We hire out class sets of robot kits to schools and clubs for line-following contests. Pupils build, run and strip them every term, and the units get hard use; we need a small line-following robot car, supplied as a kit.

1. Volume: 2,000 kits a year.
2. It follows a black line 20 mm wide on white indoor panels, through bends down to 200 mm radius and over panel joints with steps of up to 1 mm.
3. Top speed on the level is at least 0.7 m/s.
4. Built up, it fits a storage bay 180 mm wide, 255 mm long and 80 mm high, and weighs no more than 450 g.
5. It runs on the packs we own: three-cell lithium polymer, 11.1 V, 800 mAh, 24 x 48 x 20 mm, with a two-pole JST RCY power plug and a four-pole balance plug. One charge gives an hour's running. The pack comes off for charging without tools.
6. Our lessons and add-on boards are made for the Arduino Uno: outline 68.6 x 53.3 mm, its header grid at 2.54 mm, USB type B.
7. Pupils plug the USB lead in by hand all day. The port must stand 8 kV contact discharge to IEC 61000-4-2.
8. Pupils lean on it. A push of 20 N down on the body must leave no crack or lasting bend.
9. Wheels get held while powered. Ten seconds of that must not harm the drive or the electronics.
10. Pupils build it with a screwdriver and a small spanner, without soldering. A drive, wheel, sensor or board can be changed in 15 minutes.
11. All wiring stays in view and in reach, and power can be cut by hand without tools.

---

**Reading the line ahead of the wheels**

I start with steering. Four driven wheels would be sturdy, but they scrub sideways in every bend. At 450 g the weight is 4.4 N. With a 160 mm wheelbase and a grip of 0.8, turning takes 0.8 x 4.4 x 80 = 280 N mm. Over a 135 mm track that is 2.1 N a side, or 0.032 N m from each of four small motors. A steered front axle needs a servo and a linkage that pupils will bend. Two driven wheels and two ball casters turn by speed difference alone, so I take that.

The sensor sits about 170 mm ahead of the axle. In a steady 200 mm bend the axle's middle then runs at √(200² − 170²), about 105 mm radius. The inner wheel is 67.5 mm inside that and still rolls forward. A longer nose would soon make the bend impossible.

Five infrared emitters stand at 8.5 mm pitch with four phototransistors, not drawn, between them. The outer two receivers are 25.5 mm apart, so on a straight they straddle a centred 20 mm line and see white on both sides. In the 200 mm bend the line runs at 58° to the robot's heading and looks 20 / cos 58° = 38 mm wide along the row. All four receivers then see black until the nose has drifted about 6 mm. The emitters clear the floor by 3.3 mm.

The steps set the push. A 10 mm ball climbing 1 mm needs 0.75 of its load as horizontal force. If the casters carry a third of the weight, that is 1.1 N, or 0.017 N m per wheel.

**Fitting a 24 mm pack between two drives**

The wheels are 61 mm across and 25 mm wide, with 110 mm between their inner faces. A motor lying in line with the axle takes 27 mm beyond an 18.8 mm gearbox. Two of those leave 18 mm, and the pack is 24 mm wide. So I turn each motor forward through a crown gear. The inboard shaft ends are then 43 mm apart and the pack lies between them.

A size 130 brushed motor gives 12,000 rpm and 2.5 mN m at stall on 6 V. Four meshes give 26/8 x 36/9 x 28/17 x 31/14 = 47.4 to 1. That is about 250 rpm, or 0.80 m/s at the tread. A 120 to 1 box would manage only 0.32 m/s. With 70% passing through the gears, stall torque is 0.08 N m. I count on 0.025 N m for running, which covers the step.

The gears are module 0.5 and, after the motor's pinion, run on two axes 11.25 mm apart, so the train folds back on itself. The first compound gear idles on the output shaft, and the crown gear and second compound gear run on one 2 mm steel pin. Acetal meets nylon at every mesh, which runs more quietly and wears less than like on like. The last mesh carries 0.08 N m / 7.75 mm = 10.3 N on a 3 mm face. With a form factor of 0.25 that is about 27 MPa at the root.

At 4,000 gearboxes a year I mould the ABS shells and the gears. The shells part at the shaft's mid-plane, so the train drops in from one side. A TPU strap round the motor's end cap hooks onto both shells, and the motor can be changed without gluing or crimping.

**What bends under a hand**

Everything mounts on one open plate, so the wiring can be seen and reached. A moulded tub would hide the wiring and need a large tool. The plate is 3 mm polycarbonate. Acrylic would chip in a fall, first at the 2 mm strips beside the nose slots and at two 2.2 mm teeth on the nose edge, and its chips are sharp. A laser chars polycarbonate, so I mill it. A 2 mm cutter passes every slot and leaves a 1 mm radius in the inner corners that are drawn sharp. A 20 N push midway between axle and casters bends a 71 mm wide strip by 20 x 160³ / (48 x 2,300 x 160), about 4.6 mm. The screw heads underneath are 5.1 mm off the floor. That leaves 0.5 mm, in a sum without the slots, so whether it clears the floor is to be tested. A 2 mm sheet would go down 16 mm and ground. Through the weakest section, about 47 mm net beside a slot, the stress is about 10 MPa. Even trebled at the slot's end, that is half of the 60 MPa or so at which polycarbonate yields.

Each gearbox bolts to a bracket of 1.5 mm mild steel, cut and bent once. If one wheel takes the whole 20 N, its lever to the upright is 37.7 mm. That gives 750 N mm on 20.6 mm of width through the lower bolt hole, or 97 MPa. Soft sheet yields from about 140 MPa. The foot's toe is set flush with the plate's flank, which squares the axle. The output shaft sees 20 N x 17 mm on its flats, about 34 MPa, where acetal yields near 60. But the flats start at a sharp step, which can double the stress there, so the step must get a radius.

**Wheels and casters**

The hub is moulded ABS. The tyre is silicone, poured round it and cured cold; hot-moulded rubber would soften the hub. A notched rib locks the two together. The wheel presses onto the shaft's flats with four crush ribs, at an estimated 55 N, so pupils need no tool. The caster sockets are moulded in polypropylene. They snap over bought acetal balls and press into the plate from below, so the floor load seats them.

**Boards, current and the plug**

The controller keeps the Uno R3's outline and pins and stands on 10 mm brass spacers, which take a screw from each end. A motor shield plugs on top with two L293D bridges, 0.6 A a channel and 1.2 A peak. The program must hold the motors to a 6 V mean. A resettable fuse holds 1.5 A, above both channels and the logic at 1.33 A, and trips at 3 A. A clamp array behind the USB socket protects both data lines and the supply pin.

The power plug lies at the open left edge and is the only switch. The pack sits on a hook-and-loop pad, with its balance plug beside it. Leads beneath the controller could be reached only by taking it off. So the sensor leads rise in front of it, and the power leads go round its left side, away from the USB port.

**Building and mending**

Gearmotors, wheels and boards arrive built, with motor leads soldered on. Pupils press in the casters, then fit brackets, spacers and sensor. Gearmotors follow, then the controller and its shield; after that the wires are connected and the pack is fitted. The wheels go on last because they cover the screws that hold the gearmotors. Motor leads end in screw terminals and the sensor's six wires unplug at the nose. Two of those wires are soldered at the shield, so a spare shield must come with them.

**Against the brief**

1. 2,000 a year: the processes suit it; cost isn't worked out.
2. Joints: met for clearance, as the lowest fixed edge is 2.6 mm up against a 1 mm step. Line and bends: to be tested. The wheels can follow a 200 mm bend, but the sensor steers there only after the drift worked out above.
3. Speed: 0.80 m/s unloaded. At 0.7 m/s about 0.65 N of push is left, against some 0.44 N of caster rubbing. To be tested.
4. Size: met, at 160 x 230 mm and about 63 mm to the top of the wire loops. Mass: met by estimate, 380 g.
5. Pack: it fits and lifts off by hand. 8.9 Wh at 7 W is 1.27 h to flat, but only 1.0 h if a fifth is left in the cells. To be tested.
6. Uno format: met for the controller's outline, header grid and USB socket, with the Uno R3's SDA and SCL pins and its ICSP header. Three screws hold the board, as the head of a fourth, beside SCL, would reach 0.5 mm into the socket. Add-on boards: partly missed, as they fit only with the motor shield off; it has no sockets on top. The shield must gain pass-through sockets, with the upright plugs and the left motor terminal moved out of their way; that layout is to be worked out. Which add-on boards can share pins with the shield is to be checked.
7. USB discharge: clamped; to be tested.
8. 20 N push: met on the figures above for the plate's main strip and the bracket. Not shown for the shaft, which is to be worked out again and tested with its radius. The plate's clearance over the floor, the narrow strips beside the nose slots, the plate round the bracket screws, the wheel hubs, the gearbox shells and the board stack are to be tested.
9. Held wheels: missed as it stands. A stalled motor takes 0.7 A at 6 V, over the bridge's steady 0.6 A. I rely on its thermal shutdown. A pupil's program at full duty draws about 1.2 A. Each bridge needs a 0.6 A current limiter in hardware, which leaves 0.08 x 0.6 / 0.7 = 0.07 N m at the wheel. The limiter's circuit and its room on the shield are to be worked out, and held wheels then tested.
10. Tools: met with a 5.5 mm spanner and a screwdriver whose blade reverses, since the M3 screws are cross-headed and the terminals slotted. The spacers, 4.7 mm across flats, are held in the fingers. Pupils solder nothing. The 15 minutes is to be timed.
11. Wiring in view: met, as no lead runs beneath the controller. The pack's leads pass under the end of the left motor, where they can be seen and reached from the side. Power off: met by pulling the plug, which is slower than a switch.

I accept some weak spots, but not the first. Nothing cuts the pack off when it runs low, so it must be unplugged after every run. A lithium pack drained flat can catch fire on its next charge, so the power lead must get a cut-off that reads each cell through the balance plug and opens at 3.3 V. One set to 9.9 V for the whole pack could miss a weak cell: with two still at 3.6 V, the third is down to 9.9 - 2 x 3.6 = 2.7 V. The cut-off's circuit, its current rating and its place on the plate are to be worked out. The tyres clear the plate by 3.5 mm behind the brackets but only 1 mm beside them. The crush ribs of wheels and casters will loosen with repeated rebuilding, so whole wheels and caster sockets belong in the spares box. How many rebuilds they last must be tested before release.

**A flat pack in a classroom**

The model that follows still lacks the cut-off, the limiters, the shaft's radius and the shield's pass-through sockets. Release waits for all four.

design.py (build123d, millimetres) builds the pieces and their assembly, and ends with product, the parts list, where each made piece names the folder of its shop programs. Its other words: bodies: what moves as one, the first standing still; joins: how the copies of a body hold; joints: a tree, each at 0 in the pose drawn; couples: gears, screws, belts and cables; rolls: how it runs on the floor; cables: drawn only; order: each copy with the way it comes from, and how far; show: about six seconds of the product at work; along: threaded on before the wire is fixed; yearly: how many are made in a year; spec: the ratings, loads, sizes and flows of such a product; drives: what moves each axis. Part 1 of 2:

FILE: design.py
"""Two-wheel line follower: one polycarbonate plate, two gearmotors, a controller with its motor shield and a sensor bar.

The axle lies along x at y = 0 and the nose points toward -y, so the robot's left is +x.
"""
import math

from build123d import *


# ---- Whole robot
WIDTH, LENGTH = 160, 230
TYRE_D, TYRE_W = 61, 25
AXLE_Z = TYRE_D / 2
WHEEL_X = WIDTH / 2 - TYRE_W  # inner face of a wheel
DRIVE_X = 40  # a motor's axis
SIDES = {"left": 1, "right": -1}
DRAFT = 1
M3, M3_CLOSE, M3_CLEAR = 3, 3.2, 3.4

# ---- Chassis plate; outlines and openings are given for the left half. It is milled with a 2 mm cutter, which rounds the
# inner corners that are left sharp here
PLATE_T, PLATE_Z = 3, 7.5
DECK_Z = PLATE_Z + PLATE_T
TAIL_Y = 42
NOSE_Y = TAIL_Y - LENGTH
WAIST_X, FLANK_X = 35.5, 54
NOSE_EDGE = [(0, NOSE_Y), (4, -183.5), (9.3, -183.5), (9.3, -186.8), (10.4, NOSE_Y), (11.5, -186.8), (11.5, -184.5),
             (21.5, NOSE_Y), (33.5, NOSE_Y), (40, -170.5), (47, -170.5), (54.5, -152), (49.5, -150.3), (45, -137.8),
             (WAIST_X, -130), (WAIST_X, -97)]
WAIST_ARC = (40.5, -76.5)
RELIEF_X = WHEEL_X - 3.5  # room for the back of a tyre that toes out
TYRE_RELIEF = [(FLANK_X, -8), (RELIEF_X, -5), (RELIEF_X, 25), (FLANK_X, 28)]
TAIL_EDGE = [(52.5, -60.5), (FLANK_X, -44), *TYRE_RELIEF, (FLANK_X, 33.5), (46.5, TAIL_Y), (33, TAIL_Y), (27, 38), (12, 38),
             (5.5, 34), (0, TAIL_Y)]
WING_SLOT = [(35.3, -132.3), (43.2, -138.9), (47.8, -152.6), (51.2, -153.9), (46.9, -165.3), (44.6, -164.4),
             (47.9, -155.6), (45.7, -154.8), (40.8, -140.5), (33.6, -134.4)]
TAIL_SLOT = [(11.5, 30.3), (29, 30.3), (34.5, 34.3), (43, 34.3), (48, 28.7), (50.2, 30.7), (44.3, 37.3), (33.5, 37.3),
             (28, 33.3), (13, 33.3)]
CHEVRON = [(0, -135.3), (11.3, -122.3), (11, -119.3), (0, -130.5)]
TAIL_ARROW = [(0, 24.5), (10, 24.5), (0, 35)]
SENSOR_WINDOW = [(0, -171.8), (3.5, -171.8), (8, -170), (17.5, -170), (21.3, -167), (18, -163.8), (9, -163.8),
                 (3.5, -166), (0, -166)]
SIDE_SLOTS = [((35.5, -172), (31.5, -182.8), 2.4), ((17, -154), (23.5, -160), 3.2), ((8.8, 19.5), (15.8, 0.5), 3.2),
              ((32.8, 19.5), (38, 5), 3)]  # from, to, width
CROSS_SLOTS, CROSS_SLOT_W = [(-150.2, 16.5), (-107.8, 21)], 3.2  # y, length
SPARE_HOLES = [(24.8, -137.5, 3), (10.3, -137.5, 3), (7, -134.5, 3), (12.3, -160, 3), (8.3, -100.7, 3), (18, -13, 3),
               (18, -22, 4), (18, -31, 3), (12, -22, 3), (24, -22, 3)]  # x, y, diameter
PLUG_OPENING = (17.5, 4.4)

# ---- Gearbox: x runs from the output shaft to the motor, z along the shaft, z = 0 is the seam
BOX_R, BOX_FRONT, BOX_HALF, BOX_WALL, BOX_CORNER = 11.25, 26.8, 9.4, 1.4, 4.5
ROOM_HALF = 8.2
CRADLE_END, CRADLE_R, CRADLE_HALF, CRADLE_PLAY = 38.5, 11.1, 8.6, 0.05
MOUNT_X, MOUNT_PITCH, MOUNT_D, MOUNT_BOSS_R = 21, 17.5, 3.2, 2.6
MOUNT_HOLES = [(MOUNT_X, s * MOUNT_PITCH / 2) for s in (1, -1)]
SHELL_SCREW_D, SHELL_SCREW_L, SHELL_BOSS_R = 1.7, 14, 2.4
SHELL_SCREWS = [(23.8, 5.4), (23.8, -5.4)]
HEAD_SEAT_D, HEAD_SEAT_Z, SCREW_CLEAR_D, SCREW_PILOT_D = 3.5, 7.8, 1.9, 1.35
PEGS = [(x, s * y) for x, y in ((-8.2, 8.2), (7, 9.4), (24.6, 9.3)) for s in (1, -1)]
PEG_D, PEG_L, PEG_BOSS_R, PEG_PLAY = 1.5, 2, 1.7, 0.1
TAB_L, TAB_W, TAB_T, TAB_HOLE_D = 5, 5, 2.5, 2.8
HOOK_X, HOOK_L, HOOK_W, HOOK_LIP, HOOK_TOP = 31.5, 3, 3.8, 0.7, 10.4
HOOK_LIP_Z = 9.5
HOOK_WINDOW = (1.6, 4.8)  # lets the core form the hook's lip
STUD_D, STUD_H = 4, 1.8  # locating boss over the gear pin
PIN_D, PIN_L, PIN_Z, PIN_BOSS_D = 2, 17.8, -7.6, 4.4  # a needle roller to DIN 5402, 17.6 to 17.8 long
SHAFT_D, SHAFT_FLATS, SHAFT_L, FLAT_L, SHAFT_CORE_D = 5.4, 3.7, 37, 8, 2
SHAFT_BOSS_D, IDLER_SEAT_D, SHAFT_TAPER = 7.5, 5.7, 0.6
SHAFT_SHOULDER = SHAFT_L / 2 - FLAT_L
SHAFT_PLAY, PIN_PLAY, PIN_SEAT_PLAY, END_PLAY, BORE_CHAMFER = 0.15, 0.1, 0.05, 0.15, 0.2
ROOM_FILLET = 0.5

# ---- Gears, module 0.5, 47.4 to 1, as (teeth, profile shift, addendum, dedendum). The wheels' long teeth keep the contact
# ratio above 1.1 when the bores' play parts the centres by 0.23
MODULE, PRESSURE_ANGLE, BACKLASH, ROOT_FILLET = 0.5, 20, 0.1, 0.15
MOTOR_PINION, CROWN_TEETH = (8, 0.4, 0.85, 1.25), 26
CROWN_PINION, FIRST_WHEEL = (9, 0.4, 0.9, 1.55), (36, -0.4, 1.3, 1.25)
FIRST_PINION, SECOND_WHEEL = (17, 0.2, 1, 1.45), (28, -0.2, 1.2, 1.25)
SECOND_PINION, OUTPUT_WHEEL = (14, 0.25, 1, 1.45), (31, -0.25, 1.2, 1.25)
PIN_X = MODULE * (CROWN_PINION[0] + FIRST_WHEEL[0]) / 2
FIRST_W, SECOND_W, OUTPUT_W = 2, 1.7, 3  # the last two wheels' roots bear 27 MPa at peak torque
# The crown gear is drawn down on its boss, where the teeth's thrust keeps it
CROWN_Z, CROWN_ROOT_Z, CROWN_TIP_Z, CROWN_R = -4, -2.8, -1.7, (6.25, 7.05)
FIRST_Z, SECOND_Z, OUTPUT_Z = -1.35, 2.95, 4.95  # undersides of the wheels
CROWN_PINION_TOP, CROWN_SPIGOT_D = FIRST_Z + FIRST_W + 0.4, 3.3
PINION_X, PINION_FACE, PINION_HUB_L, PINION_HUB_D, PINION_BORE = 15.7, 3.5, 3.5, 4.4, 1.98

# ---- Motor, size 130: z is its axis, z = 0 its front face
MOTOR_X = 27
MOTOR_R, MOTOR_FLATS, CAN_L, CAP_L, CAN_WALL = 10, 15, 20, 5, 0.6
NOSE_D, NOSE_L, TAIL_D, TAIL_L, CAP_EDGE_R = 6, 1.6, 10, 2, 1.6
SPINDLE_D, SPINDLE_FRONT, SPINDLE_BACK = 2, 10.5, -28
PINION_FLOOR = MOTOR_X - SPINDLE_FRONT - PINION_X
BUSH_D, BUSH_L = 4.6, 1.6
ARMATURE_R, ARMATURE_Z, ARMATURE_L, POLE_W, POLES = 6.4, -13, 8.5, 1.8, 3
COMMUTATOR_D, COMMUTATOR_Z, COMMUTATOR_L = 3.6, -23.4, 7
TAG_X, TAG_Y, TAG_Z, TAG_W, BRUSH_T = 5.5, 10.5, -22, 2, 0.2

# ---- Motor strap
STRAP_T, STRAP_START = 0.8, 28.3
STRAP_EYE_W, STRAP_LEG_W, STRAP_END_W = 11, 8, 17
STRAP_EYE, STRAP_SHOULDER = (3.6, 4.8), 3.6
STRAP_NECK_X = (38, 41)
STRAP_STRETCH = 0.8  # 4% of a leg, which then pulls the motor into its cradle with about 4 N
STRAP_EYE_X = HOOK_X + (STRAP_STRETCH + STRAP_EYE[0]) / 2
STRAP_END_X = MOTOR_X + CAN_L + CAP_L - STRAP_STRETCH / 2
STRAP_HOLE_D = TAIL_D + 0.4

# ---- Motor bracket: x runs outward from the gearbox's inner face, z = 0 is the deck
BRACKET_T, BRACKET_R, BRACKET_W = 1.5, 1.5, 24
BRACKET_X = DRIVE_X - BOX_HALF
UPRIGHT_EDGE = [(BRACKET_W / 2, 11.5), (5.5, 14.5), (5.5, 25.5), (BRACKET_W / 2, 29), (BRACKET_W / 2, 31.3), (6, 31.8),
                (0, 34)]  # half width, height
FOOT_L, FOOT_CHAMFER = FLANK_X - BRACKET_X, 4  # the toe is set flush with the plate's flank, which squares the axle
FOOT_SCREWS = [(x, y) for x in (6.5, 14.5) for y in (-7.5, 7.5)]
FOOT_SPARE_HOLE = (19.5, 0)
UPRIGHT_HOLES = [AXLE_Z - DECK_Z + s * MOUNT_PITCH / 2 for s in (1, -1)]

# ---- Wheel: z is its axis, z = 0 its inner face
RIM_D, RIM_WALL, RIM_EDGE_R = 52, 1.9, 0.7
KEY_RIB_D, KEY_RIB_W, KEY_NOTCHES, KEY_NOTCH_W = 55, 2, 10, 4  # keys the tyre
SPOKES, SPOKE_ROOT, SPOKE_TIP_W, SPOKE_T, SPOKE_DROP, SPOKE_FILLET = 5, 12, 5.5, 3, 2, 4
SPOKE_RIB_T, SPOKE_RIB_Z = 1.4, 15
DIMPLE_R, DIMPLE_D, DIMPLE_DEPTH = 15.5, 1.5, 0.5
DISH_D, DISH_DEPTH, DISH_WALL, DISH_STUD_D = 17, 4, 2, 7
POST_D, POST_Z = 9, -4
POST_CORE_D = 3.4
# The socket clears the shaft, and four ribs alone grip its flats: the wheel goes on with about 55 N
SOCKET_PLAY, CRUSH_RIB_D, SOCKET_RIB_BITE, SOCKET_RIB_L = 0.05, 0.8, 0.05, 4
SOCKET_Z = DRIVE_X + SHAFT_L / 2 - WHEEL_X
TYRE_EDGE_R = 0.8
SEAM_ANGLE, SEAM_W, SEAM_DEPTH = 250, 0.4, 0.1  # the mould's line across the tread

# ---- Caster: z = 0 is the floor
CASTER_X, CASTER_Y = 34.7, -160
CASTER_D, CASTER_TOP, CASTER_WALL = 12, 16, 0.9
BALL_D, BALL_PLAY, LIP_D, LIP_Z = 10, 0.2, 9.7, 2.6
FLANGE_D, FLANGE_T, CASTER_FLOOR_Z = 15, 1.2, 9
CASTER_RIBS, CASTER_RIB_H, CASTER_PRESS = 6, 0.16, 0.08  # crushed in the plate's hole

# ---- Boards: controller and shield have the outline, holes and header grid of an Arduino Uno
PCB_T, PITCH, POST_SQUARE, LEAD_OUT = 1.6, 2.54, 0.64, 1.3
UNO_OUTLINE = [(0, 0), (66.04, 0), (66.04, 2.54), (68.58, 5.08), (68.58, 37.85), (66.04, 40.39), (66.04, 51.82),
               (64.52, 53.34), (0, 53.34)]  # corners left sharp
UNO_HOLES, PCB_HOLE_D = [(13.97, 2.54), (15.24, 50.8), (66.04, 7.62), (66.04, 35.56)], 3.2
SHIELD_HOLES = UNO_HOLES[1:3]
BOARD_SCREWS = UNO_HOLES[:1] + UNO_HOLES[2:]  # a head in the second hole would foul the socket at SCL
UNO_X, UNO_Y, STANDOFF_L, STANDOFF_AF = -35, -108.5, 10, 4.7
UNO_Z = DECK_Z + STANDOFF_L
SOCKET_H, STACK_H, HEADER_H, POST_L = 8.5, 5, 2.5, 6
SHIELD_Z = UNO_Z + PCB_T + SOCKET_H + STACK_H
UNO_SOCKETS = {"power": (27.94, 2.54, 8), "analog": (50.8, 2.54, 6), "low": (45.72, 50.8, 8),
               "high": (18.8, 50.8, 10)}  # first pin and ways
SHIELD_HEADERS = {**UNO_SOCKETS, "power": (33.02, 2.54, 6), "high": (23.88, 50.8, 8)}
ICSP_AT = (64.9, 27.94)  # middle of its two rows of three
# Both sockets are placed by their pin 1, seen from the parts' side, with the mouth toward -x
USB_AT, USB_SIZE, USB_LIP = (8.5, 36.85), (16.4, 12, 10.9), (0.9, 0.3)  # USB type B; its pins 1 to 4 run anticlockwise
USB_PINS = [(0, 0, 0.92), (0, 2.5, 0.92), (-2, 2.5, 0.92), (-2, 0, 0.92), (-4.71, -4.77, 2.33), (-4.71, 7.27, 2.33)]
JACK_AT, JACK_SIZE = (10.4, 8), (13.6, 9, 11)  # DC-005 jack for a 5.5 x 2.1 barrel plug
JACK_PINS = [(0, 0, 90), (-6, 0, 90), (-3, -4.7, 0)]  # place and turn of the flat lugs: centre pin, sleeve, switch
JACK_LUG, JACK_SLOT = (2.6, 0.4, 4.5), (3, 1)
TERMINAL_PITCH, TERMINAL_DEPTH, TERMINAL_H, ENTRY_Z = 5, 7.6, 10, 3
TERMINALS = {"right motor": (5, 22, -90, 5), "left motor": (63.8, 27, 90, 5), "power": (20.5, 5.3, 0, 2)}  # middle, turn, ways
DIP_ROWS, DIP_SOCKET_H, DIP_BODY = 7.62, 3, (6.4, 19.4, 3.2)
CHIPS = {"right bridge": (19, 30.3, 180), "register": (35.6, 28, 180), "left bridge": (52.2, 28, 180)}
CAN_D, CAN_H, CAN_PITCH = 4, 7, 1.5
CAPACITORS = [(15.3, 43.6), (27.3, 37.5), (58.5, 42.6), (18.7, 14.5), (41, 13)]
LAMP_AT, JUMPER_AT = (27.3, 17.5), (34.7, 9.6)
SIGNAL_HEADER = (56, 6.4)
SPARE_PADS = {"GND": (55.6, 10.2, 6), "+5V": (55.6, 12.8, 6), "rails": (42, 6.4, 4)}  # middle and count
SENSOR_T = 1.2
SENSOR_SCREW_X, SENSOR_Y = 25.6, -172.3
SENSOR_EDGE = [(27.5, -5.5), (30.5, -2.5), (30.5, 2.5), (27.5, 5.5), (16, 9), (9.5, 12), (9.5, 15.3)]
SENSOR_HEADER_Y, EMITTER_PITCH = 12.6, 8.5
EMITTERS = [(k * EMITTER_PITCH, 5.3 if k else 3.4) for k in range(-2, 3)]
EMITTER_H = 3
SOLDER_D, SOLDER_H = 2, 1.1
PLUG_L = 12.5

# ---- Pack and its plugs
PACK_W, PACK_L, PACK_H, PACK_Y, SLEEVE_T, PACK_CELLS = 24, 48, 20, -15, 0.4, 3
PACK_EDGE_R, PACK_END_R, PACK_OPENING = 3, 4.5, (19.5, 12)
PAD = (18, 34, 1)  # each half of the hook-and-loop pad from which the pack is lifted for charging
PACK_Z = DECK_Z + 2 * PAD[2]
POWER_PLUG_AT, POWER_PLUG_TURN, POWER_PLUG, PLUG_TONGUE = (42, -66), -20, (5.8, 13, 3.4), (4.4, 6, 2.2)
BALANCE_PLUG_AT, BALANCE_PLUG = (-20.5, -30), (12.3, 7.5, 4)  # JST XH, beside the pack
SIGNAL_D, MOTOR_LEAD_D, POWER_D, BALANCE_D = 1.3, 1.3, 1.6, 1

UP = (Align.CENTER, Align.CENTER, Align.MIN)
DOWN = (Align.CENTER, Align.CENTER, Align.MAX)


def slope(degrees):
    return math.tan(math.radians(degrees))


def mirrored(half):
    """A whole outline from its half on +x."""
    return half + [(-x, y) for x, y in reversed(half) if x]


def row(ways, pitch=PITCH):
    return [((k - (ways - 1) / 2) * pitch, 0) for k in range(ways)]


def row_middle(x, y, ways):
    return x + (ways - 1) * PITCH / 2, y


def placed(points, x, y, turn=0):
    c, s = math.cos(math.radians(turn)), math.sin(math.radians(turn))
    return [(x + u * c - v * s, y + u * s + v * c) for u, v in points]


def outline(points):
    with BuildSketch() as shape:
        with BuildLine():
            Polyline(*points, close=True)
        make_face()
    face = shape.sketch.face()
    return face if face.normal_at().Z > 0 else -face


# ======================================================================== chassis
def plate_holes():
    """Every round hole of the plate: x, y, diameter."""
    half = SPARE_HOLES + [(SENSOR_SCREW_X, SENSOR_Y, M3_CLEAR), (CASTER_X, CASTER_Y, CASTER_D - CASTER_PRESS)]
    half += [(BRACKET_X + x, y - MOUNT_X, M3_CLOSE) for x, y in FOOT_SCREWS]
    return [(s * x, y, d) for x, y, d in half for s in (1, -1)] + [(UNO_X + x, UNO_Y + y, M3_CLEAR) for x, y in UNO_HOLES]


def make_chassis_plate():
    with BuildPart() as plate:
        with BuildSketch():
            with BuildLine():
                Polyline(*NOSE_EDGE)
                ThreePointArc(NOSE_EDGE[-1], WAIST_ARC, TAIL_EDGE[0])
                Polyline(*TAIL_EDGE)
                mirror(about=Plane.YZ)
            make_face()
            for s in (1, -1):
                for slot in (WING_SLOT, TAIL_SLOT):
                    add(outline([(s * x, y) for x, y in slot]), mode=Mode.SUBTRACT)
                for (x0, y0), (x1, y1), width in SIDE_SLOTS:
                    SlotCenterPoint((s * (x0 + x1) / 2, (y0 + y1) / 2), (s * x1, y1), width, mode=Mode.SUBTRACT)
            for half in (CHEVRON, TAIL_ARROW, SENSOR_WINDOW):
                add(outline(mirrored(half)), mode=Mode.SUBTRACT)
            for y, length in CROSS_SLOTS:
                with Locations((0, y)):
                    SlotOverall(length, CROSS_SLOT_W, mode=Mode.SUBTRACT)
            with Locations((0, SENSOR_Y + SENSOR_HEADER_Y)):
                RectangleRounded(*PLUG_OPENING, 1, mode=Mode.SUBTRACT)
            for x, y, d in plate_holes():
                with Locations((x, y)):
                    Circle(d / 2, mode=Mode.SUBTRACT)
        extrude(amount=PLATE_T)
    return plate.part


def foot_edge(start):
    return [(start, -BRACKET_W / 2), (FOOT_L - FOOT_CHAMFER, -BRACKET_W / 2), (FOOT_L, FOOT_CHAMFER - BRACKET_W / 2),
            (FOOT_L, BRACKET_W / 2 - FOOT_CHAMFER), (FOOT_L - FOOT_CHAMFER, BRACKET_W / 2), (start, BRACKET_W / 2)]


def make_motor_bracket():
    knee = BRACKET_R + BRACKET_T
    with BuildPart() as bracket:
        with BuildSketch():
            add(outline(foot_edge(BRACKET_R)))
            with Locations(*FOOT_SCREWS):
                Circle(M3_CLEAR / 2, mode=Mode.SUBTRACT)
            with Locations(FOOT_SPARE_HOLE):
                Circle(M3 / 2, mode=Mode.SUBTRACT)
        extrude(amount=BRACKET_T)
        with BuildSketch(Plane.XZ):
            with Locations((BRACKET_R, knee)):
                Circle(knee)
                Circle(BRACKET_R, mode=Mode.SUBTRACT)
                Rectangle(knee, knee, align=Align.MAX, mode=Mode.INTERSECT)
        extrude(amount=BRACKET_W / 2, both=True)
        with BuildSketch(Plane.YZ):
            add(outline(mirrored([(BRACKET_W / 2, knee)] + UPRIGHT_EDGE)))
            with Locations(*[(0, z) for z in UPRIGHT_HOLES]):
                Circle(M3_CLEAR / 2, mode=Mode.SUBTRACT)
        extrude(amount=-BRACKET_T)
    return bracket.part


# ======================================================================== gearbox
def box_plan(inset):
    with BuildSketch() as plan:
        with Locations((inset - BOX_R, 0)):
            Rectangle(BOX_R + BOX_FRONT - 2 * inset, 2 * (BOX_R - inset), align=(Align.MIN, Align.CENTER))
        fillet(plan.vertices().group_by(Axis.X)[0], BOX_CORNER - inset)
    return plan.sketch


def flat_round(radius, flats):
    """The section of a motor or a flatted shaft, its flats square to y."""
    with BuildSketch() as section:
        Circle(radius)
        Rectangle(3 * radius, flats, mode=Mode.INTERSECT)
    return section.sketch


def cradle(radius, half, start, end):
    """The upper half of the motor's cradle or of its pocket, with draft on both ends."""
    with BuildPart() as piece:
        with BuildSketch(Plane.YZ.offset(start)):
            add(flat_round(radius, 2 * half))
        extrude(amount=end - start)
        with BuildSketch():
            with Locations(((start + end) / 2, 0)):
                Rectangle(end - start, 3 * radius)
        extrude(amount=radius, taper=DRAFT, mode=Mode.INTERSECT)
    return piece.part


def shell_outside():
    """The outside that case and cover share; each is drawn with its seam on z = 0."""
    with BuildPart() as shell:
        extrude(box_plan(0), amount=BOX_HALF, taper=DRAFT)
        fillet(shell.edges().group_by(Axis.Z)[-1], 0.4)
        add(cradle(CRADLE_R, CRADLE_HALF, BOX_FRONT - BOX_WALL, CRADLE_END))
        with BuildSketch():
            with Locations((-BOX_R, 0)):
                RectangleRounded(2 * TAB_L, TAB_W, 0.8)
        extrude(amount=TAB_T / 2, taper=DRAFT)
        with BuildSketch(Plane.XZ):
            add(outline([(HOOK_X, CRADLE_HALF), (HOOK_X + HOOK_L, CRADLE_HALF), (HOOK_X + 0.8, HOOK_TOP),
                         (HOOK_X - HOOK_LIP, HOOK_TOP), (HOOK_X - HOOK_LIP, HOOK_LIP_Z), (HOOK_X, HOOK_LIP_Z)]))
        extrude(amount=HOOK_W / 2, both=True)
    return shell.part


def gear_room():
    """The hollow of a shell, round the bosses of its pegs and screws."""
    wall_x, wall_y = BOX_FRONT - BOX_WALL, BOX_R - BOX_WALL
    with BuildPart() as room:
        extrude(box_plan(BOX_WALL), amount=ROOM_HALF, taper=DRAFT)
        fillet(room.edges().group_by(Axis.Z)[-1], ROOM_FILLET)
        with BuildSketch():
            for x, y in PEGS[:4]:
                lean = 90 if x > 0 else 135
                reach = Vector(1, 0).rotate(Axis.Z, math.copysign(lean, y)) * PEG_BOSS_R
                SlotCenterPoint(Vector(x, y) + reach, (x, y), 2 * PEG_BOSS_R)
            for (mx, my), (sx, sy) in zip(MOUNT_HOLES, SHELL_SCREWS):
                SlotCenterPoint((mx, math.copysign(wall_y, my)), (mx, my), 2 * MOUNT_BOSS_R)
                SlotCenterPoint((wall_x, sy), (sx, sy), 2 * SHELL_BOSS_R)
                add(outline([(mx, my), (sx, sy), (BOX_FRONT, sy), (BOX_FRONT, 2 * my)]))
        extrude(amount=ROOM_HALF, taper=-DRAFT, mode=Mode.SUBTRACT)
    return room.part


def shell_blank(outside):
    """Walls, bosses and holes that case and cover share."""
    with BuildPart() as shell:
        add(outside)
        add(gear_room(), mode=Mode.SUBTRACT)
        add(cradle(MOTOR_R + CRADLE_PLAY, MOTOR_FLATS / 2 + CRADLE_PLAY, BOX_FRONT, CRADLE_END + 1), mode=Mode.SUBTRACT)
        with BuildSketch(Plane.YZ.offset(MOTOR_X + 1)):
            Circle(NOSE_D / 2 + CRADLE_PLAY)
        extrude(amount=-BOX_WALL - 2, mode=Mode.SUBTRACT)
        with Locations((HOOK_X, 0, CRADLE_HALF)):
            Box(*HOOK_WINDOW, 2, align=(Align.MAX, Align.CENTER, Align.MAX), mode=Mode.SUBTRACT)
        with Locations((-BOX_R - TAB_L / 2, 0)):
            Cylinder(TAB_HOLE_D / 2, TAB_T, mode=Mode.SUBTRACT)
        with BuildSketch(Plane.XY.offset(BOX_HALF)):
            with Locations(*MOUNT_HOLES):
                Circle(MOUNT_D / 2)
        extrude(amount=-BOX_HALF, taper=-DRAFT / 2, mode=Mode.SUBTRACT)
    return shell.part


def journal_bore(z):
    """The radius of a bore on the output shaft's long journal: it follows the journal's draft, so that its play is even."""
    return (SHAFT_D + (IDLER_SEAT_D - SHAFT_D) * (SHAFT_SHOULDER + z) / (SHAFT_SHOULDER + OUTPUT_Z) + SHAFT_PLAY) / 2


def make_gearbox_case():
    shaft_seat, pin_seat = END_PLAY - FIRST_Z, -CROWN_Z
    with BuildPart() as case:
        add(shell_blank(shell_outside()))
        for x, d, z in ((0, SHAFT_BOSS_D, shaft_seat), (PIN_X, PIN_BOSS_D, pin_seat)):
            with Locations((x, 0, z)):
                Cone(d / 2, d / 2 + (ROOM_HALF - z) * slope(DRAFT), ROOM_HALF - z, align=UP)
        with Locations((0, 0, shaft_seat)):
            Cone(journal_bore(-shaft_seat), journal_bore(-BOX_HALF), BOX_HALF - shaft_seat, align=UP, mode=Mode.SUBTRACT)
        with Locations((PIN_X, 0, 0)):
            Cylinder((PIN_D + PIN_SEAT_PLAY) / 2, -PIN_Z, align=UP, mode=Mode.SUBTRACT)
        with Locations((PIN_X, 0, pin_seat)):
            Cone(PIN_D / 2 + 0.3, PIN_D / 2 - 0.1, 0.4, align=UP, mode=Mode.SUBTRACT)
        with Locations(*SHELL_SCREWS):
            Cone(SCREW_PILOT_D / 2 + 0.04, SCREW_PILOT_D / 2 - 0.04, ROOM_HALF, align=UP, mode=Mode.SUBTRACT)
        with Locations(*PEGS):
            Cylinder(PEG_D / 2, PEG_L, align=DOWN)
        chamfer(case.edges().group_by(Axis.Z)[0], 0.3)
    return case.part


def cover_outside():
    with BuildPart() as cover:
        add(shell_outside())
        with Locations((PIN_X, 0, BOX_HALF)):
            Cone(STUD_D / 2, STUD_D / 2 - STUD_H * slope(2), STUD_H, align=UP)
        fillet(cover.edges().group_by(Axis.Z)[-1], 0.4)
        with Locations(*[(x, y, HEAD_SEAT_Z) for x, y in SHELL_SCREWS]):
            Cone(HEAD_SEAT_D / 2, HEAD_SEAT_D / 2 + 0.04, 2, align=UP, mode=Mode.SUBTRACT)
    return cover.part


def make_gearbox_cover():
    with BuildPart() as cover:
        add(shell_blank(cover_outside()))
        Cylinder((SHAFT_D + SHAFT_PLAY) / 2, BOX_HALF, align=UP, mode=Mode.SUBTRACT)
        with Locations((PIN_X, 0, 0)):
            Cylinder((PIN_D + PIN_SEAT_PLAY) / 2, PIN_Z + PIN_L + END_PLAY, align=UP, mode=Mode.SUBTRACT)
        for x, d in ((0, SHAFT_D + SHAFT_PLAY), (PIN_X, PIN_D + PIN_SEAT_PLAY)):
            with Locations((x, 0, ROOM_HALF)):
                Cone(d / 2 + BORE_CHAMFER, d / 2 - BORE_CHAMFER, 2 * BORE_CHAMFER, align=UP, mode=Mode.SUBTRACT)
        with Locations(*SHELL_SCREWS):
            Cone(SCREW_CLEAR_D / 2 + 0.08, SCREW_CLEAR_D / 2, HEAD_SEAT_Z, align=UP, mode=Mode.SUBTRACT)
        with Locations(*PEGS):  # deep enough to core out their bosses
            Cone((PEG_D + PEG_PLAY) / 2 + 0.02, (PEG_D + PEG_PLAY) / 2 - 0.06, ROOM_HALF, align=UP, mode=Mode.SUBTRACT)
    return cover.part


def involute(angle):
    return math.tan(angle) - angle


def half_tooth(gear, radius):
    """Half the angle that a tooth takes up at this radius."""
    teeth, shift, *_ = gear
    alpha = math.radians(PRESSURE_ANGLE)
    pitch_r = MODULE * teeth / 2
    thick = MODULE * (math.pi / 2 + 2 * shift * math.tan(alpha)) - BACKLASH / 2
    return thick / (2 * pitch_r) + involute(alpha) - involute(math.acos(min(pitch_r * math.cos(alpha) / radius, 1)))


def tip_radius(gear):
    teeth, shift, addendum, _ = gear
    return MODULE * (teeth / 2 + shift + addendum)


def gear_face(gear, gap_on_x=False):
    """An involute spur gear's section with rounded roots, with a tooth or a gap on +x."""
    teeth, shift, _, dedendum = gear
    root, tip = MODULE * (teeth / 2 + shift - dedendum), tip_radius(gear)
    base = MODULE * teeth / 2 * math.cos(math.radians(PRESSURE_ANGLE))
    radii = [base + (tip - base) * f for f in (0, 0.15, 0.4, 0.7, 1)]
    step, land, foot = 2 * math.pi / teeth, half_tooth(gear, tip), half_tooth(gear, base)
    heel = foot + ROOT_FILLET / (root + ROOT_FILLET)
    polar = lambda r, a: (r * math.cos(a), r * math.sin(a))
    with BuildSketch() as section:
        with BuildLine():
            for k in range(teeth):
                at = step * (k + gap_on_x / 2)
                for s in (1, -1):
                    Spline(*[polar(r, at + s * half_tooth(gear, r)) for r in radii])
                    flank = Line(polar(base, at + s * foot), polar(root + ROOT_FILLET, at + s * foot))
                    TangentArc(flank @ 1, polar(root, at + s * heel), tangent=flank % 1)
                ThreePointArc(polar(tip, at - land), polar(tip, at), polar(tip, at + land))
                ThreePointArc(polar(root, at + heel), polar(root, at + step / 2), polar(root, at + step - heel))
        make_face()
    return section.sketch


def make_motor_pinion():
    """Its bore is blind and stops on the shaft's end; the shaft's knurl lies under the plain hub alone."""
    with BuildPart() as pinion:
        extrude(gear_face(MOTOR_PINION), amount=PINION_FACE, dir=(0, 0, 1))
        with Locations((0, 0, PINION_FACE)):
            Cylinder(PINION_HUB_D / 2, PINION_HUB_L, align=UP)
        with Locations((0, 0, PINION_FLOOR)):
            Cylinder(PINION_BORE / 2, PINION_FACE + PINION_HUB_L, align=UP, mode=Mode.SUBTRACT)
        chamfer(pinion.faces().sort_by(Axis.Z)[-1].inner_wires()[0].edges(), BORE_CHAMFER)
    return pinion.part


def crown_tooth():
    """A face-gear tooth on +x: at each radius it is the rack that the motor's pinion rolls on."""
    with BuildPart() as tooth:
        for r in CROWN_R:
            rolling = r * MOTOR_PINION[0] / CROWN_TEETH
            lean = math.tan(math.acos(MODULE * MOTOR_PINION[0] / 2 * math.cos(math.radians(PRESSURE_ANGLE)) / rolling))
            half = math.pi * r / CROWN_TEETH - rolling * half_tooth(MOTOR_PINION, rolling) - BACKLASH / 2
            with BuildSketch(Plane.YZ.offset(r)):
                add(outline(mirrored([(half - (z + rolling) * lean, z) for z in (CROWN_ROOT_Z, CROWN_TIP_Z)])))
        loft(ruled=True)
    return tooth.part


def make_crown_gear():
    with BuildPart() as gear:
        with Locations((0, 0, CROWN_Z)):
            Cylinder(CROWN_R[1] + 0.1, CROWN_ROOT_Z - CROWN_Z, align=UP)
        with PolarLocations(0, CROWN_TEETH, start_angle=180 / CROWN_TEETH):
            add(crown_tooth())
        with BuildSketch(Plane.XY.offset(CROWN_ROOT_Z)):
            add(gear_face(CROWN_PINION))
        extrude(amount=CROWN_PINION_TOP - CROWN_ROOT_Z)
        with Locations((0, 0, CROWN_ROOT_Z)):  # spigot, on which the second gear stands
            Cylinder(CROWN_SPIGOT_D / 2, SECOND_Z - END_PLAY - CROWN_ROOT_Z, align=UP)
        Cylinder((PIN_D + PIN_PLAY) / 2, 2 * BOX_HALF, mode=Mode.SUBTRACT)
        chamfer(gear.faces().sort_by(Axis.Z)[0].inner_wires()[0].edges(), BORE_CHAMFER)
    return gear.part


def compound_gear(wheel, width, pinion, z, top, bore, gap_on_x):
    """bore: its radius at the wheel's underside and at the pinion's top."""
    with BuildPart() as gear:
        with BuildSketch(Plane.XY.offset(z)):
            add(gear_face(wheel, gap_on_x))
        extrude(amount=width)
        with BuildSketch(Plane.XY.offset(z + width)):
            add(gear_face(pinion, gap_on_x))
        extrude(amount=top - z - width)
        with BuildSketch(Plane.XZ):
            add(outline([(0, z), (bore[0] + BORE_CHAMFER, z), (bore[0], z + BORE_CHAMFER), (bore[1], top - BORE_CHAMFER),
                         (bore[1] + BORE_CHAMFER, top), (0, top)]))
        revolve(mode=Mode.SUBTRACT)
    return gear.part


def make_first_gear():
    top = OUTPUT_Z - END_PLAY
    return compound_gear(FIRST_WHEEL, FIRST_W, FIRST_PINION, FIRST_Z, top, (journal_bore(FIRST_Z), journal_bore(top)), False)


def make_second_gear():
    bore = (PIN_D + PIN_PLAY) / 2
    return compound_gear(SECOND_WHEEL, SECOND_W, SECOND_PINION, SECOND_Z, ROOM_HALF - END_PLAY, (bore, bore), True)


def make_output_shaft():
    with BuildPart() as shaft:
        Cylinder(SHAFT_D / 2, 2 * SHAFT_SHOULDER)
        with Locations((0, 0, OUTPUT_Z)):
            Cone(SHAFT_D / 2, IDLER_SEAT_D / 2, SHAFT_SHOULDER + OUTPUT_Z, align=DOWN)
        with BuildSketch(Plane.XY.offset(SHAFT_SHOULDER), Plane.XY.rotated((180, 0, 0)).offset(SHAFT_SHOULDER)):
            add(flat_round(SHAFT_D / 2, SHAFT_FLATS), rotation=90)
        extrude(amount=FLAT_L, taper=SHAFT_TAPER)
        chamfer(shaft.edges().group_by(Axis.Z)[0] + shaft.edges().group_by(Axis.Z)[-1], 0.3)
        with BuildSketch(Plane.XY.offset(OUTPUT_Z)):
            add(gear_face(OUTPUT_WHEEL))
        extrude(amount=OUTPUT_W)
        with Locations((0, 0, OUTPUT_Z)):
            Cylinder(SHAFT_BOSS_D / 2, ROOM_HALF - END_PLAY - OUTPUT_Z, align=UP)
        with BuildSketch(Plane.XZ):
            add(outline([(0, -SHAFT_L / 2), (SHAFT_CORE_D / 2, -SHAFT_L / 2), (SHAFT_CORE_D / 2 - 0.18, 0),
                         (SHAFT_CORE_D / 2, SHAFT_L / 2), (0, SHAFT_L / 2)]))
        revolve(mode=Mode.SUBTRACT)
    return shaft.part


def strap_half_width(z):
    """The strap widens from its legs to the ring round the motor's tail."""
    rise = (MOTOR_FLATS / 2 - abs(z)) / (MOTOR_FLATS / 2 - STRAP_SHOULDER)
    return (STRAP_LEG_W + (STRAP_END_W - STRAP_LEG_W) * min(max(rise, 0), 1)) / 2


def strap_section(grow):
    """The line that the taut strap takes: along the cradle, straight to the end cap and close round its corners."""
    leg = [(0, CRADLE_HALF + grow), (CRADLE_END, CRADLE_HALF + grow), (STRAP_END_X - CAP_EDGE_R, MOTOR_FLATS / 2 + grow)]
    with BuildSketch() as section:
        with Locations((STRAP_END_X + grow, 0)):
            RectangleRounded(CAN_L, MOTOR_FLATS + 2 * grow, CAP_EDGE_R + grow, align=(Align.MAX, Align.CENTER))
        add(outline(leg + [(x, -z) for x, z in reversed(leg)]))
    return section.sketch


def make_motor_strap():
    """Drawn unstretched: half of its stretch reaches into the hooks, and half into the end cap that it presses on."""
    outer = CRADLE_HALF + STRAP_T
    with BuildPart() as strap:
        with BuildSketch(Plane.XZ):
            add(strap_section(STRAP_T))
            add(strap_section(0), mode=Mode.SUBTRACT)
        extrude(amount=STRAP_END_W / 2, both=True)
        with BuildSketch(Plane.YZ.offset(STRAP_NECK_X[1])):
            heights = (-outer - 1, -MOTOR_FLATS / 2, -STRAP_SHOULDER, STRAP_SHOULDER, MOTOR_FLATS / 2, outer + 1)
            add(outline(mirrored([(strap_half_width(z), z) for z in heights])))
        keep = extrude(amount=STRAP_END_X, mode=Mode.PRIVATE)
        with BuildSketch():
            add(outline(strap_eye_edge() + [(x, -y) for x, y in reversed(strap_eye_edge())]))
        eyes = extrude(amount=outer + 1, both=True, mode=Mode.PRIVATE)
        add(keep + eyes, mode=Mode.INTERSECT)
        with Locations((STRAP_EYE_X, 0)):
            Box(*STRAP_EYE, 3 * outer, mode=Mode.SUBTRACT)
        with BuildSketch(Plane.YZ.offset(STRAP_END_X)):
            Circle(STRAP_HOLE_D / 2)
        extrude(amount=STRAP_T, mode=Mode.SUBTRACT)
    return strap.part


def strap_eye_edge():
    return [(STRAP_START, STRAP_EYE_W / 2 - 1), (STRAP_START + 1, STRAP_EYE_W / 2), (STRAP_NECK_X[0], STRAP_EYE_W / 2),
            (STRAP_NECK_X[1], STRAP_LEG_W / 2)]


# ======================================================================== motor, bought as one unit
def make_motor_can():
    with BuildPart() as can:
        extrude(flat_round(MOTOR_R, MOTOR_FLATS), amount=-CAN_L)
        fillet(can.edges().group_by(Axis.Z)[-1], 0.8)
        Cylinder(NOSE_D / 2, NOSE_L, align=UP)
        with BuildSketch(Plane.XY.offset(-CAN_WALL)):
            add(flat_round(MOTOR_R - CAN_WALL, MOTOR_FLATS - 2 * CAN_WALL))
        extrude(amount=-CAN_L, mode=Mode.SUBTRACT)
        with Locations((0, 0, -CAN_WALL)):
            Cylinder(BUSH_D / 2, BUSH_L, align=UP, mode=Mode.SUBTRACT)
        Cylinder(SPINDLE_D / 2 + 0.3, NOSE_L, align=UP, mode=Mode.SUBTRACT)
        with Locations((0, 0, -CAN_L)):  # slits beside the two crimp tabs
            with GridLocations(0, 3.4, 1, 2):
                Box(3 * MOTOR_R, 0.9, 2, align=UP, mode=Mode.SUBTRACT)
    return can.part


def make_motor_magnet():
    with BuildPart() as magnet:
        with BuildSketch(Plane.XY.offset(ARMATURE_Z - 2)):
            Circle(MOTOR_R - CAN_WALL)
            Circle(ARMATURE_R + 0.5, mode=Mode.SUBTRACT)
            Rectangle(MOTOR_R, 11.5, align=(Align.MIN, Align.CENTER), mode=Mode.INTERSECT)
        extrude(amount=ARMATURE_L + 4)
    return magnet.part


def make_motor_bush():
    with BuildPart() as bush:
        Cylinder(BUSH_D / 2, BUSH_L, align=UP)
        Cylinder(SPINDLE_D / 2 + 0.02, BUSH_L, align=UP, mode=Mode.SUBTRACT)
    return bush.part


def make_motor_brush():
    """A leaf on the commutator, and its solder tag out through the cap's flat side."""
    rub = COMMUTATOR_D / 2
    path = [(TAG_X, TAG_Y), (TAG_X, 5), (rub, 2), (rub, -2)]
    with BuildPart() as brush:
        with BuildSketch():
            add(outline(path + [(x + BRUSH_T, y - 0.1 * (0 < k < 3)) for k, (x, y) in reversed(list(enumerate(path)))]))
        extrude(amount=TAG_W / 2, both=True)
        with Locations((TAG_X, TAG_Y - 1, 0)):
            Cylinder(0.45, 2, rotation=(0, 90, 0), mode=Mode.SUBTRACT)
    return brush.part


def make_motor_end_cap():
    end = -CAN_L - CAP_L
    with BuildPart() as cap:
        with BuildSketch(Plane.XY.offset(-CAN_L)):
            add(flat_round(MOTOR_R, MOTOR_FLATS))
        extrude(amount=-CAP_L)
        fillet(cap.edges().group_by(Axis.Z)[0], CAP_EDGE_R)
        with BuildSketch(Plane.XY.offset(end)):
            Circle(TAIL_D / 2)
            with Locations((0, TAIL_D / 2)):
                Rectangle(TAIL_D, 2, mode=Mode.SUBTRACT)
        extrude(amount=-TAIL_L)
        with BuildSketch(Plane.XY.offset(-CAN_L)):
            add(flat_round(MOTOR_R - CAN_WALL, MOTOR_FLATS - 2 * CAN_WALL))
        extrude(amount=1.5)
        with BuildSketch(Plane.XY.offset(end + 1.4)):
            add(flat_round(MOTOR_R - 2, MOTOR_FLATS - 3.2))
        extrude(amount=2 * CAP_L, mode=Mode.SUBTRACT)
        with Locations((0, 0, end + 1.4)):
            Cylinder(BUSH_D / 2, BUSH_L, align=DOWN, mode=Mode.SUBTRACT)
        Cylinder(SPINDLE_D / 2 + 0.2, -2 * SPINDLE_BACK, mode=Mode.SUBTRACT)
        with Locations((0, 0, -CAN_L)):  # grooves for the crimp tabs
            with GridLocations(2 * MOTOR_R, 0, 2, 1):
                Box(2, 3.2, CAP_L, align=DOWN, mode=Mode.SUBTRACT)
        with Locations((0, 2.6, end - TAIL_L)):
            Box(5.5, 1, 1.2, align=UP, mode=Mode.SUBTRACT)
        with Locations(*[(s * (TAG_X + BRUSH_T / 2), MOTOR_FLATS / 2, TAG_Z) for s in (1, -1)]):
            Box(BRUSH_T, 5, TAG_W, mode=Mode.SUBTRACT)
    return cap.part


def make_motor_rotor():
    with BuildPart() as rotor:
        with Locations((0, 0, SPINDLE_BACK)):
            Cylinder(SPINDLE_D / 2, SPINDLE_FRONT - SPINDLE_BACK, align=UP)
        chamfer(rotor.edges().filter_by(GeomType.CIRCLE), 0.3)
        with Locations((0, 0, -CAN_WALL - END_PLAY)):  # thrust collar
            Cylinder(1.7, 1, align=DOWN)
    return rotor.part


def make_motor_core():
    with BuildPart() as core:
        with BuildSketch(Plane.XY.offset(ARMATURE_Z)):
            Circle(ARMATURE_R)
            Circle(ARMATURE_R - 1, mode=Mode.SUBTRACT)
            with PolarLocations(ARMATURE_R, POLES, start_angle=180 / POLES):
                Rectangle(4, 2, mode=Mode.SUBTRACT)
            with PolarLocations(0, POLES):
                Rectangle(ARMATURE_R - 0.5, POLE_W, align=(Align.MIN, Align.CENTER))
            Circle(2)
            Circle(SPINDLE_D / 2, mode=Mode.SUBTRACT)
        extrude(amount=ARMATURE_L)
    return core.part


def make_motor_coil():
    with BuildPart() as coil:
        with BuildSketch(Plane.YZ.offset(2)):
            with Locations((0, ARMATURE_Z + ARMATURE_L / 2)):
                RectangleRounded(POLE_W + 3.6, ARMATURE_L + 3.6, 2)
                Rectangle(POLE_W, ARMATURE_L, mode=Mode.SUBTRACT)
        extrude(amount=2.6)
    return coil.part


def make_motor_commutator():
    with BuildPart() as commutator:
        with Locations((0, 0, COMMUTATOR_Z)):
            Cylinder(COMMUTATOR_D / 2, COMMUTATOR_L, align=UP)
            with PolarLocations(COMMUTATOR_D / 2, POLES):
                Box(0.6, 0.3, COMMUTATOR_L - 1, align=UP, mode=Mode.SUBTRACT)
        with Locations((0, 0, COMMUTATOR_Z + COMMUTATOR_L)):
            Cylinder(3.5, 0.8, align=DOWN)
        Cylinder(SPINDLE_D / 2, -2 * SPINDLE_BACK, mode=Mode.SUBTRACT)
    return commutator.part


# ======================================================================== wheel
def crush_rib(length):
    """A mostly sunk round rib along z, with a point to lead it in."""
    with BuildPart() as rib:
        Cylinder(CRUSH_RIB_D / 2, length, align=UP)
        chamfer(rib.edges().group_by(Axis.Z)[-1], CRUSH_RIB_D * 0.4)
    return rib.part


def spoke_top(r):
    """The star's face is flat round the dish and falls toward the rim."""
    flat_r, rim_r = DISH_D / 2 + DISH_WALL, RIM_D / 2 - RIM_WALL
    return TYRE_W - SPOKE_DROP * max(r - flat_r, 0) / (rim_r - flat_r)


def hub_hollow():
    """All that lies inside the rim and behind the star."""
    rim_r, dish_r = RIM_D / 2 - RIM_WALL, DISH_D / 2 + DISH_WALL
    floor, seam = TYRE_W - DISH_DEPTH - DISH_WALL, spoke_top(rim_r) - SPOKE_T
    with BuildPart() as hollow:
        with BuildSketch(Plane.XZ):
            add(outline([(0, 0), (rim_r + seam * slope(DRAFT), 0), (rim_r, seam), (dish_r, TYRE_W - SPOKE_T),
                         (dish_r - 0.3, floor), (0, floor)]))
        revolve()
    return hollow.part

def make_wheel_hub():
    rim_r, dish_r, mid = RIM_D / 2 - RIM_WALL, DISH_D / 2, TYRE_W / 2
    seam, floor = spoke_top(rim_r) - SPOKE_T, TYRE_W - DISH_DEPTH
    crest = RIM_D / 2 + mid * slope(DRAFT)
    with BuildPart() as star:
        with BuildSketch(Plane.XY.offset(seam - 1)) as plan:
            corners = []
            for k in range(SPOKES):
                corners += placed([(rim_r + 1, -SPOKE_TIP_W / 2), (rim_r + 1, SPOKE_TIP_W / 2)], 0, 0, 360 * k / SPOKES)
                corners += placed([(SPOKE_ROOT, 0)], 0, 0, 360 * (k + 0.5) / SPOKES)
            add(outline(corners))
            fillet(plan.vertices().sort_by_distance((0, 0, 0))[:SPOKES], SPOKE_FILLET)
        extrude(amount=TYRE_W - seam + 1, taper=2)
        with BuildSketch(Plane.XZ):
            add(outline([(0, 0), (RIM_D / 2, 0), (RIM_D / 2, spoke_top(RIM_D / 2)), (dish_r + DISH_WALL, TYRE_W), (0, TYRE_W)]))
        revolve(mode=Mode.INTERSECT)
    with BuildPart() as ribs:
        with BuildSketch(Plane.XY.offset(SPOKE_RIB_Z)):
            Rectangle(rim_r + 0.8, SPOKE_RIB_T, align=(Align.MIN, Align.CENTER))
        rib = extrude(amount=TYRE_W - SPOKE_RIB_Z, taper=-DRAFT * 0.6, mode=Mode.PRIVATE)
        with PolarLocations(0, SPOKES):
            add(rib)
        add(hub_hollow(), mode=Mode.INTERSECT)
    with BuildPart() as hub:
        with BuildSketch(Plane.XZ):
            add(outline([(rim_r - 1, 0), (RIM_D / 2, 0), (crest, mid - KEY_RIB_W / 2), (crest, mid + KEY_RIB_W / 2),
                         (RIM_D / 2, TYRE_W), (rim_r + 0.1, TYRE_W), (rim_r, seam), (rim_r - 1, seam - 1)]))
        revolve()
        with BuildSketch(Plane.XY.offset(mid)):
            Circle(KEY_RIB_D / 2)
            with PolarLocations(KEY_RIB_D / 2, KEY_NOTCHES, start_angle=180 / KEY_NOTCHES):
                Rectangle(KEY_RIB_D - RIM_D, KEY_NOTCH_W, mode=Mode.SUBTRACT)
            Circle(RIM_D / 2 - 0.5, mode=Mode.SUBTRACT)
        extrude(amount=KEY_RIB_W / 2, both=True)
        add(star.part)
        add(hub_hollow(), mode=Mode.SUBTRACT)
        add(ribs.part)
        ends = [edge for edge in hub.edges().filter_by(GeomType.CIRCLE) if rim_r < edge.radius < rim_r + 1 and edge.is_closed]
        fillet([edge for edge in ends if abs(edge.arc_center.Z - mid) > mid - 0.1], RIM_EDGE_R)
        with Locations((0, 0, spoke_top(DIMPLE_R) - DIMPLE_DEPTH)):
            with PolarLocations(DIMPLE_R, SPOKES):
                Cone(DIMPLE_D / 2 - 0.1, DIMPLE_D / 2 + 0.1, 2 * DIMPLE_DEPTH, align=UP, mode=Mode.SUBTRACT)
        with Locations((0, 0, POST_Z)):
            Cone(POST_D / 2, POST_D / 2 + (floor - POST_Z) * slope(DRAFT * 0.6), floor - POST_Z - 1, align=UP)
        with Locations((0, 0, floor)):
            Cone(dish_r - 0.3, dish_r, DISH_DEPTH, align=UP, mode=Mode.SUBTRACT)
            Cone(DISH_STUD_D / 2, DISH_STUD_D / 2 - 0.2, 0.8, align=UP)
        with BuildSketch(Plane.XY.offset(SOCKET_Z - FLAT_L)):
            add(flat_round((SHAFT_D + SOCKET_PLAY) / 2, SHAFT_FLATS + SOCKET_PLAY), rotation=90)
        extrude(amount=FLAT_L, taper=SHAFT_TAPER, mode=Mode.SUBTRACT)
        chamfer(hub.faces().sort_by(Axis.Z)[0].inner_wires()[0].edges(), 0.4)
        rib_x = SHAFT_FLATS / 2 - FLAT_L * slope(SHAFT_TAPER) - SOCKET_RIB_BITE + CRUSH_RIB_D / 2
        for turn in (0, 180):
            with Locations(*[Rot(0, 0, turn) * Pos(rib_x, y, SOCKET_Z) * Rot(0, 180 - SHAFT_TAPER, 0) for y in (-0.9, 0.9)]):
                add(crush_rib(SOCKET_RIB_L))
        with Locations((0, 0, SOCKET_Z)):
            Cone(POST_CORE_D / 2, POST_CORE_D / 2 - 0.2, floor - DISH_WALL - SOCKET_Z, align=UP, mode=Mode.SUBTRACT)
    return hub.part


def tyre_outside():
    with BuildPart() as tyre:
        Cylinder(TYRE_D / 2, TYRE_W, align=UP)
        fillet(tyre.edges().filter_by(GeomType.CIRCLE), TYRE_EDGE_R)
        with PolarLocations(TYRE_D / 2, 1, start_angle=SEAM_ANGLE):
            Box(2 * SEAM_DEPTH, SEAM_W, TYRE_W, align=UP, mode=Mode.SUBTRACT)
    return tyre.part


def make_tyre():
    with BuildPart() as tyre:
        add(tyre_outside())
        Cylinder(RIM_D / 2 - 0.5, TYRE_W, align=UP, mode=Mode.SUBTRACT)
        add(make_wheel_hub(), mode=Mode.SUBTRACT)
    return tyre.part


# ======================================================================== caster
def make_caster_socket():
    r, seat_r = CASTER_D / 2, (BALL_D + BALL_PLAY) / 2
    seat_z, flange_z = BALL_D - seat_r, PLATE_Z - FLANGE_T
    throat_z = seat_z - math.sqrt(seat_r ** 2 - (LIP_D / 2) ** 2)
    top_r = r - (CASTER_TOP - DECK_Z) * slope(DRAFT)
    with BuildPart() as socket:
        with BuildSketch(Plane.XZ):
            add(outline([(0, LIP_Z), (r - 0.2, LIP_Z), (r + 0.1, flange_z), (FLANGE_D / 2, flange_z), (FLANGE_D / 2, PLATE_Z),
                         (r, PLATE_Z), (r, DECK_Z), (top_r, CASTER_TOP - 0.3), (top_r - 0.3, CASTER_TOP),
                         (top_r - CASTER_WALL + 0.1, CASTER_TOP), (top_r - CASTER_WALL, CASTER_FLOOR_Z), (0, CASTER_FLOOR_Z)]))
        revolve()
        with Locations((0, 0, PLATE_Z)):
            with PolarLocations(r + CASTER_RIB_H - CRUSH_RIB_D / 2, CASTER_RIBS):
                add(crush_rib(PLATE_T))
        with Locations((0, 0, seat_z)):
            Sphere(seat_r + CASTER_WALL, arc_size1=30, align=None)
            Sphere(seat_r, mode=Mode.SUBTRACT)
        with Locations((0, 0, LIP_Z)):
            Cone(BALL_D / 2 + 0.1, LIP_D / 2, 0.5, align=UP, mode=Mode.SUBTRACT)
            Cylinder(LIP_D / 2, throat_z - LIP_Z + 0.5, align=UP, mode=Mode.SUBTRACT)
    return socket.part


def make_caster_ball():
    with BuildPart() as ball:
        Sphere(BALL_D / 2)
    return ball.part


# ======================================================================== bare boards
DIP_PINS = [(s * DIP_ROWS / 2, y) for s in (-1, 1) for y, _ in row(8)]
ICSP_PINS = [(s * PITCH / 2, y) for s in (-1, 1) for y, _ in row(3)]


def header_pins(rows):
    return [p for x, y, ways in rows.values() for p in placed(row(ways), *row_middle(x, y, ways))]


def spare_pads(name):
    x, y, count = SPARE_PADS[name]
    return placed(row(count), x, y)


def bare_board(edge, thickness, holes, slots=()):
    with BuildPart() as board:
        with BuildSketch():
            add(outline(edge))
            for d, points in holes:
                with Locations(*points):
                    Circle(d / 2, mode=Mode.SUBTRACT)
            for at, turn, size in slots:
                with Locations(at):
                    SlotOverall(*size, rotation=turn, mode=Mode.SUBTRACT)
        extrude(amount=thickness)
    return board.part


def make_controller_board():
    usb = [(d, placed([(x, y)], *USB_AT)) for x, y, d in USB_PINS]
    jack = [(placed([(x, y)], *JACK_AT)[0], turn, JACK_SLOT) for x, y, turn in JACK_PINS]
    pins = header_pins(UNO_SOCKETS) + placed(ICSP_PINS, *ICSP_AT)
    return bare_board(UNO_OUTLINE, PCB_T, [(PCB_HOLE_D, UNO_HOLES), (1, pins), *usb], jack)


def make_motor_shield():
    return bare_board(UNO_OUTLINE, PCB_T, [
        (PCB_HOLE_D, SHIELD_HOLES),
        (1, header_pins(SHIELD_HEADERS) + placed(row(6), *SIGNAL_HEADER) + placed(row(2), *JUMPER_AT)),
        (0.7, [p for name in SPARE_PADS for p in spare_pads(name)]),
        (1.3, [p for x, y, turn, ways in TERMINALS.values() for p in placed(row(ways, TERMINAL_PITCH), x, y, turn)]),
        (0.8, [p for at in CHIPS.values() for p in placed(DIP_PINS, *at)]),
        (0.6, [p for at in CAPACITORS for p in placed(row(2, CAN_PITCH), *at)]),
        (0.9, placed(row(2), *LAMP_AT))])


def make_sensor_board():
    """Drawn with its parts' side up; in the robot that side faces the floor."""
    return bare_board(mirrored(SENSOR_EDGE), SENSOR_T, [
        (PCB_HOLE_D, row(2, 2 * SENSOR_SCREW_X)), (1, placed(row(6), 0, SENSOR_HEADER_Y)),
        (0.9, [p for x, y in EMITTERS for p in placed(row(2), x, y, 90)])])


# ======================================================================== bought parts on the boards; z = 0 is the board's face
LEAD_L = PCB_T + LEAD_OUT
GRIP_SQUARE = POST_SQUARE - 0.04


def make_pin_socket(ways):
    with BuildPart() as socket:
        Box(ways * PITCH, 2.5, SOCKET_H, align=UP)
        with Locations(*row(ways)):
            Box(0.6, 0.3, LEAD_L, align=DOWN)
            with Locations((0, 0, SOCKET_H)):
                Box(GRIP_SQUARE, GRIP_SQUARE, POST_L + 0.5, align=DOWN, mode=Mode.SUBTRACT)
                Cone(0.3, 0.8, 0.5, align=DOWN, mode=Mode.SUBTRACT)
    return socket.part


def make_stacking_header(ways):
    with BuildPart() as header:
        Box(ways * PITCH, 2.5, STACK_H, align=UP)
        with Locations(*[(x, y, -LEAD_L) for x, y in row(ways)]):
            Box(POST_SQUARE, POST_SQUARE, LEAD_L + STACK_H + POST_L, align=UP)
    return header.part


def make_icsp_header():
    with BuildPart() as header:
        Box(2 * PITCH, 3 * PITCH, HEADER_H, align=UP)
        with Locations(*[(x, y, -LEAD_L) for x, y in ICSP_PINS]):
            Box(POST_SQUARE, POST_SQUARE, LEAD_L + HEADER_H + POST_L, align=UP)
    return header.part


def make_header_strip():
    with BuildPart() as strip:
        Box(6 * PITCH, 2.5, HEADER_H, align=UP)
        with Locations(*row(6)):
            Box(POST_SQUARE, POST_SQUARE, HEADER_H, align=UP, mode=Mode.SUBTRACT)
    return strip.part


def make_header_pin():
    with BuildPart() as pin:
        with Locations((0, 0, -LEAD_L)):
            Box(POST_SQUARE, POST_SQUARE, LEAD_L + HEADER_H + POST_L, align=UP)
        chamfer(pin.edges().group_by(Axis.Z)[-1], 0.2)
    return pin.part


def make_jumper_plug():
    with BuildPart() as plug:
        Box(2.48, 2.48, PLUG_L, align=UP)
        Box(GRIP_SQUARE, GRIP_SQUARE, POST_L + 0.5, align=UP, mode=Mode.SUBTRACT)
        Cone(0.8, 0.3, 0.5, align=UP, mode=Mode.SUBTRACT)
        with Locations((0, 0, PLUG_L)):
            Box(1.7, 1.7, 4.5, align=DOWN, mode=Mode.SUBTRACT)
        with Locations((0, -1.24, 4)):  # latch window
            Box(1.4, 0.9, 2.5, align=UP, mode=Mode.SUBTRACT)
    return plug.part


def make_usb_socket():
    length, width, height = USB_SIZE
    mouth, middle = 1.4 - length, USB_PINS[1][1] / 2
    with BuildPart() as socket:
        with Locations((mouth, middle)):
            Box(length, width, height, align=(Align.MIN, Align.CENTER, Align.MIN))
        fillet(socket.edges().filter_by(Axis.X), 0.6)
        with BuildSketch(Plane.YZ.offset(mouth)):
            with Locations((middle, height / 2)):
                add(outline(mirrored([(4.2, -3.9), (4.2, 2.3), (2.6, 3.9)])))
                Rectangle(5.6, 3.2, mode=Mode.SUBTRACT)
        extrude(amount=9, mode=Mode.SUBTRACT)
        for turn, reach, across in ((0, height, width), (90, width, height), (180, height, width), (270, width, height)):
            with Locations(Pos(mouth, middle, height / 2) * Rot(turn, 0, 0) * Pos(0.2, 0, reach / 2 - 0.3) * Rot(0, 40, 0)):
                Box(USB_LIP[0], across - 3, USB_LIP[1], align=(Align.MAX, Align.CENTER, Align.CENTER))  # flared lip
        for x, y, d in USB_PINS:
            with Locations((x, y, 1)):
                Cylinder(d / 2 - 0.2, LEAD_L + 1, align=DOWN)
    return socket.part


JACK_LUGS = [Pos(x, y) * Rot(0, 0, turn) for x, y, turn in JACK_PINS]


def make_jack_lug():
    width, thickness, height = JACK_LUG
    with BuildPart() as lug:
        with Locations((0, 0, height)):
            Box(width, thickness, height + LEAD_L, align=DOWN)
            Box(width, 1.2, thickness, align=(Align.CENTER, Align.MIN, Align.MAX))
    return lug.part
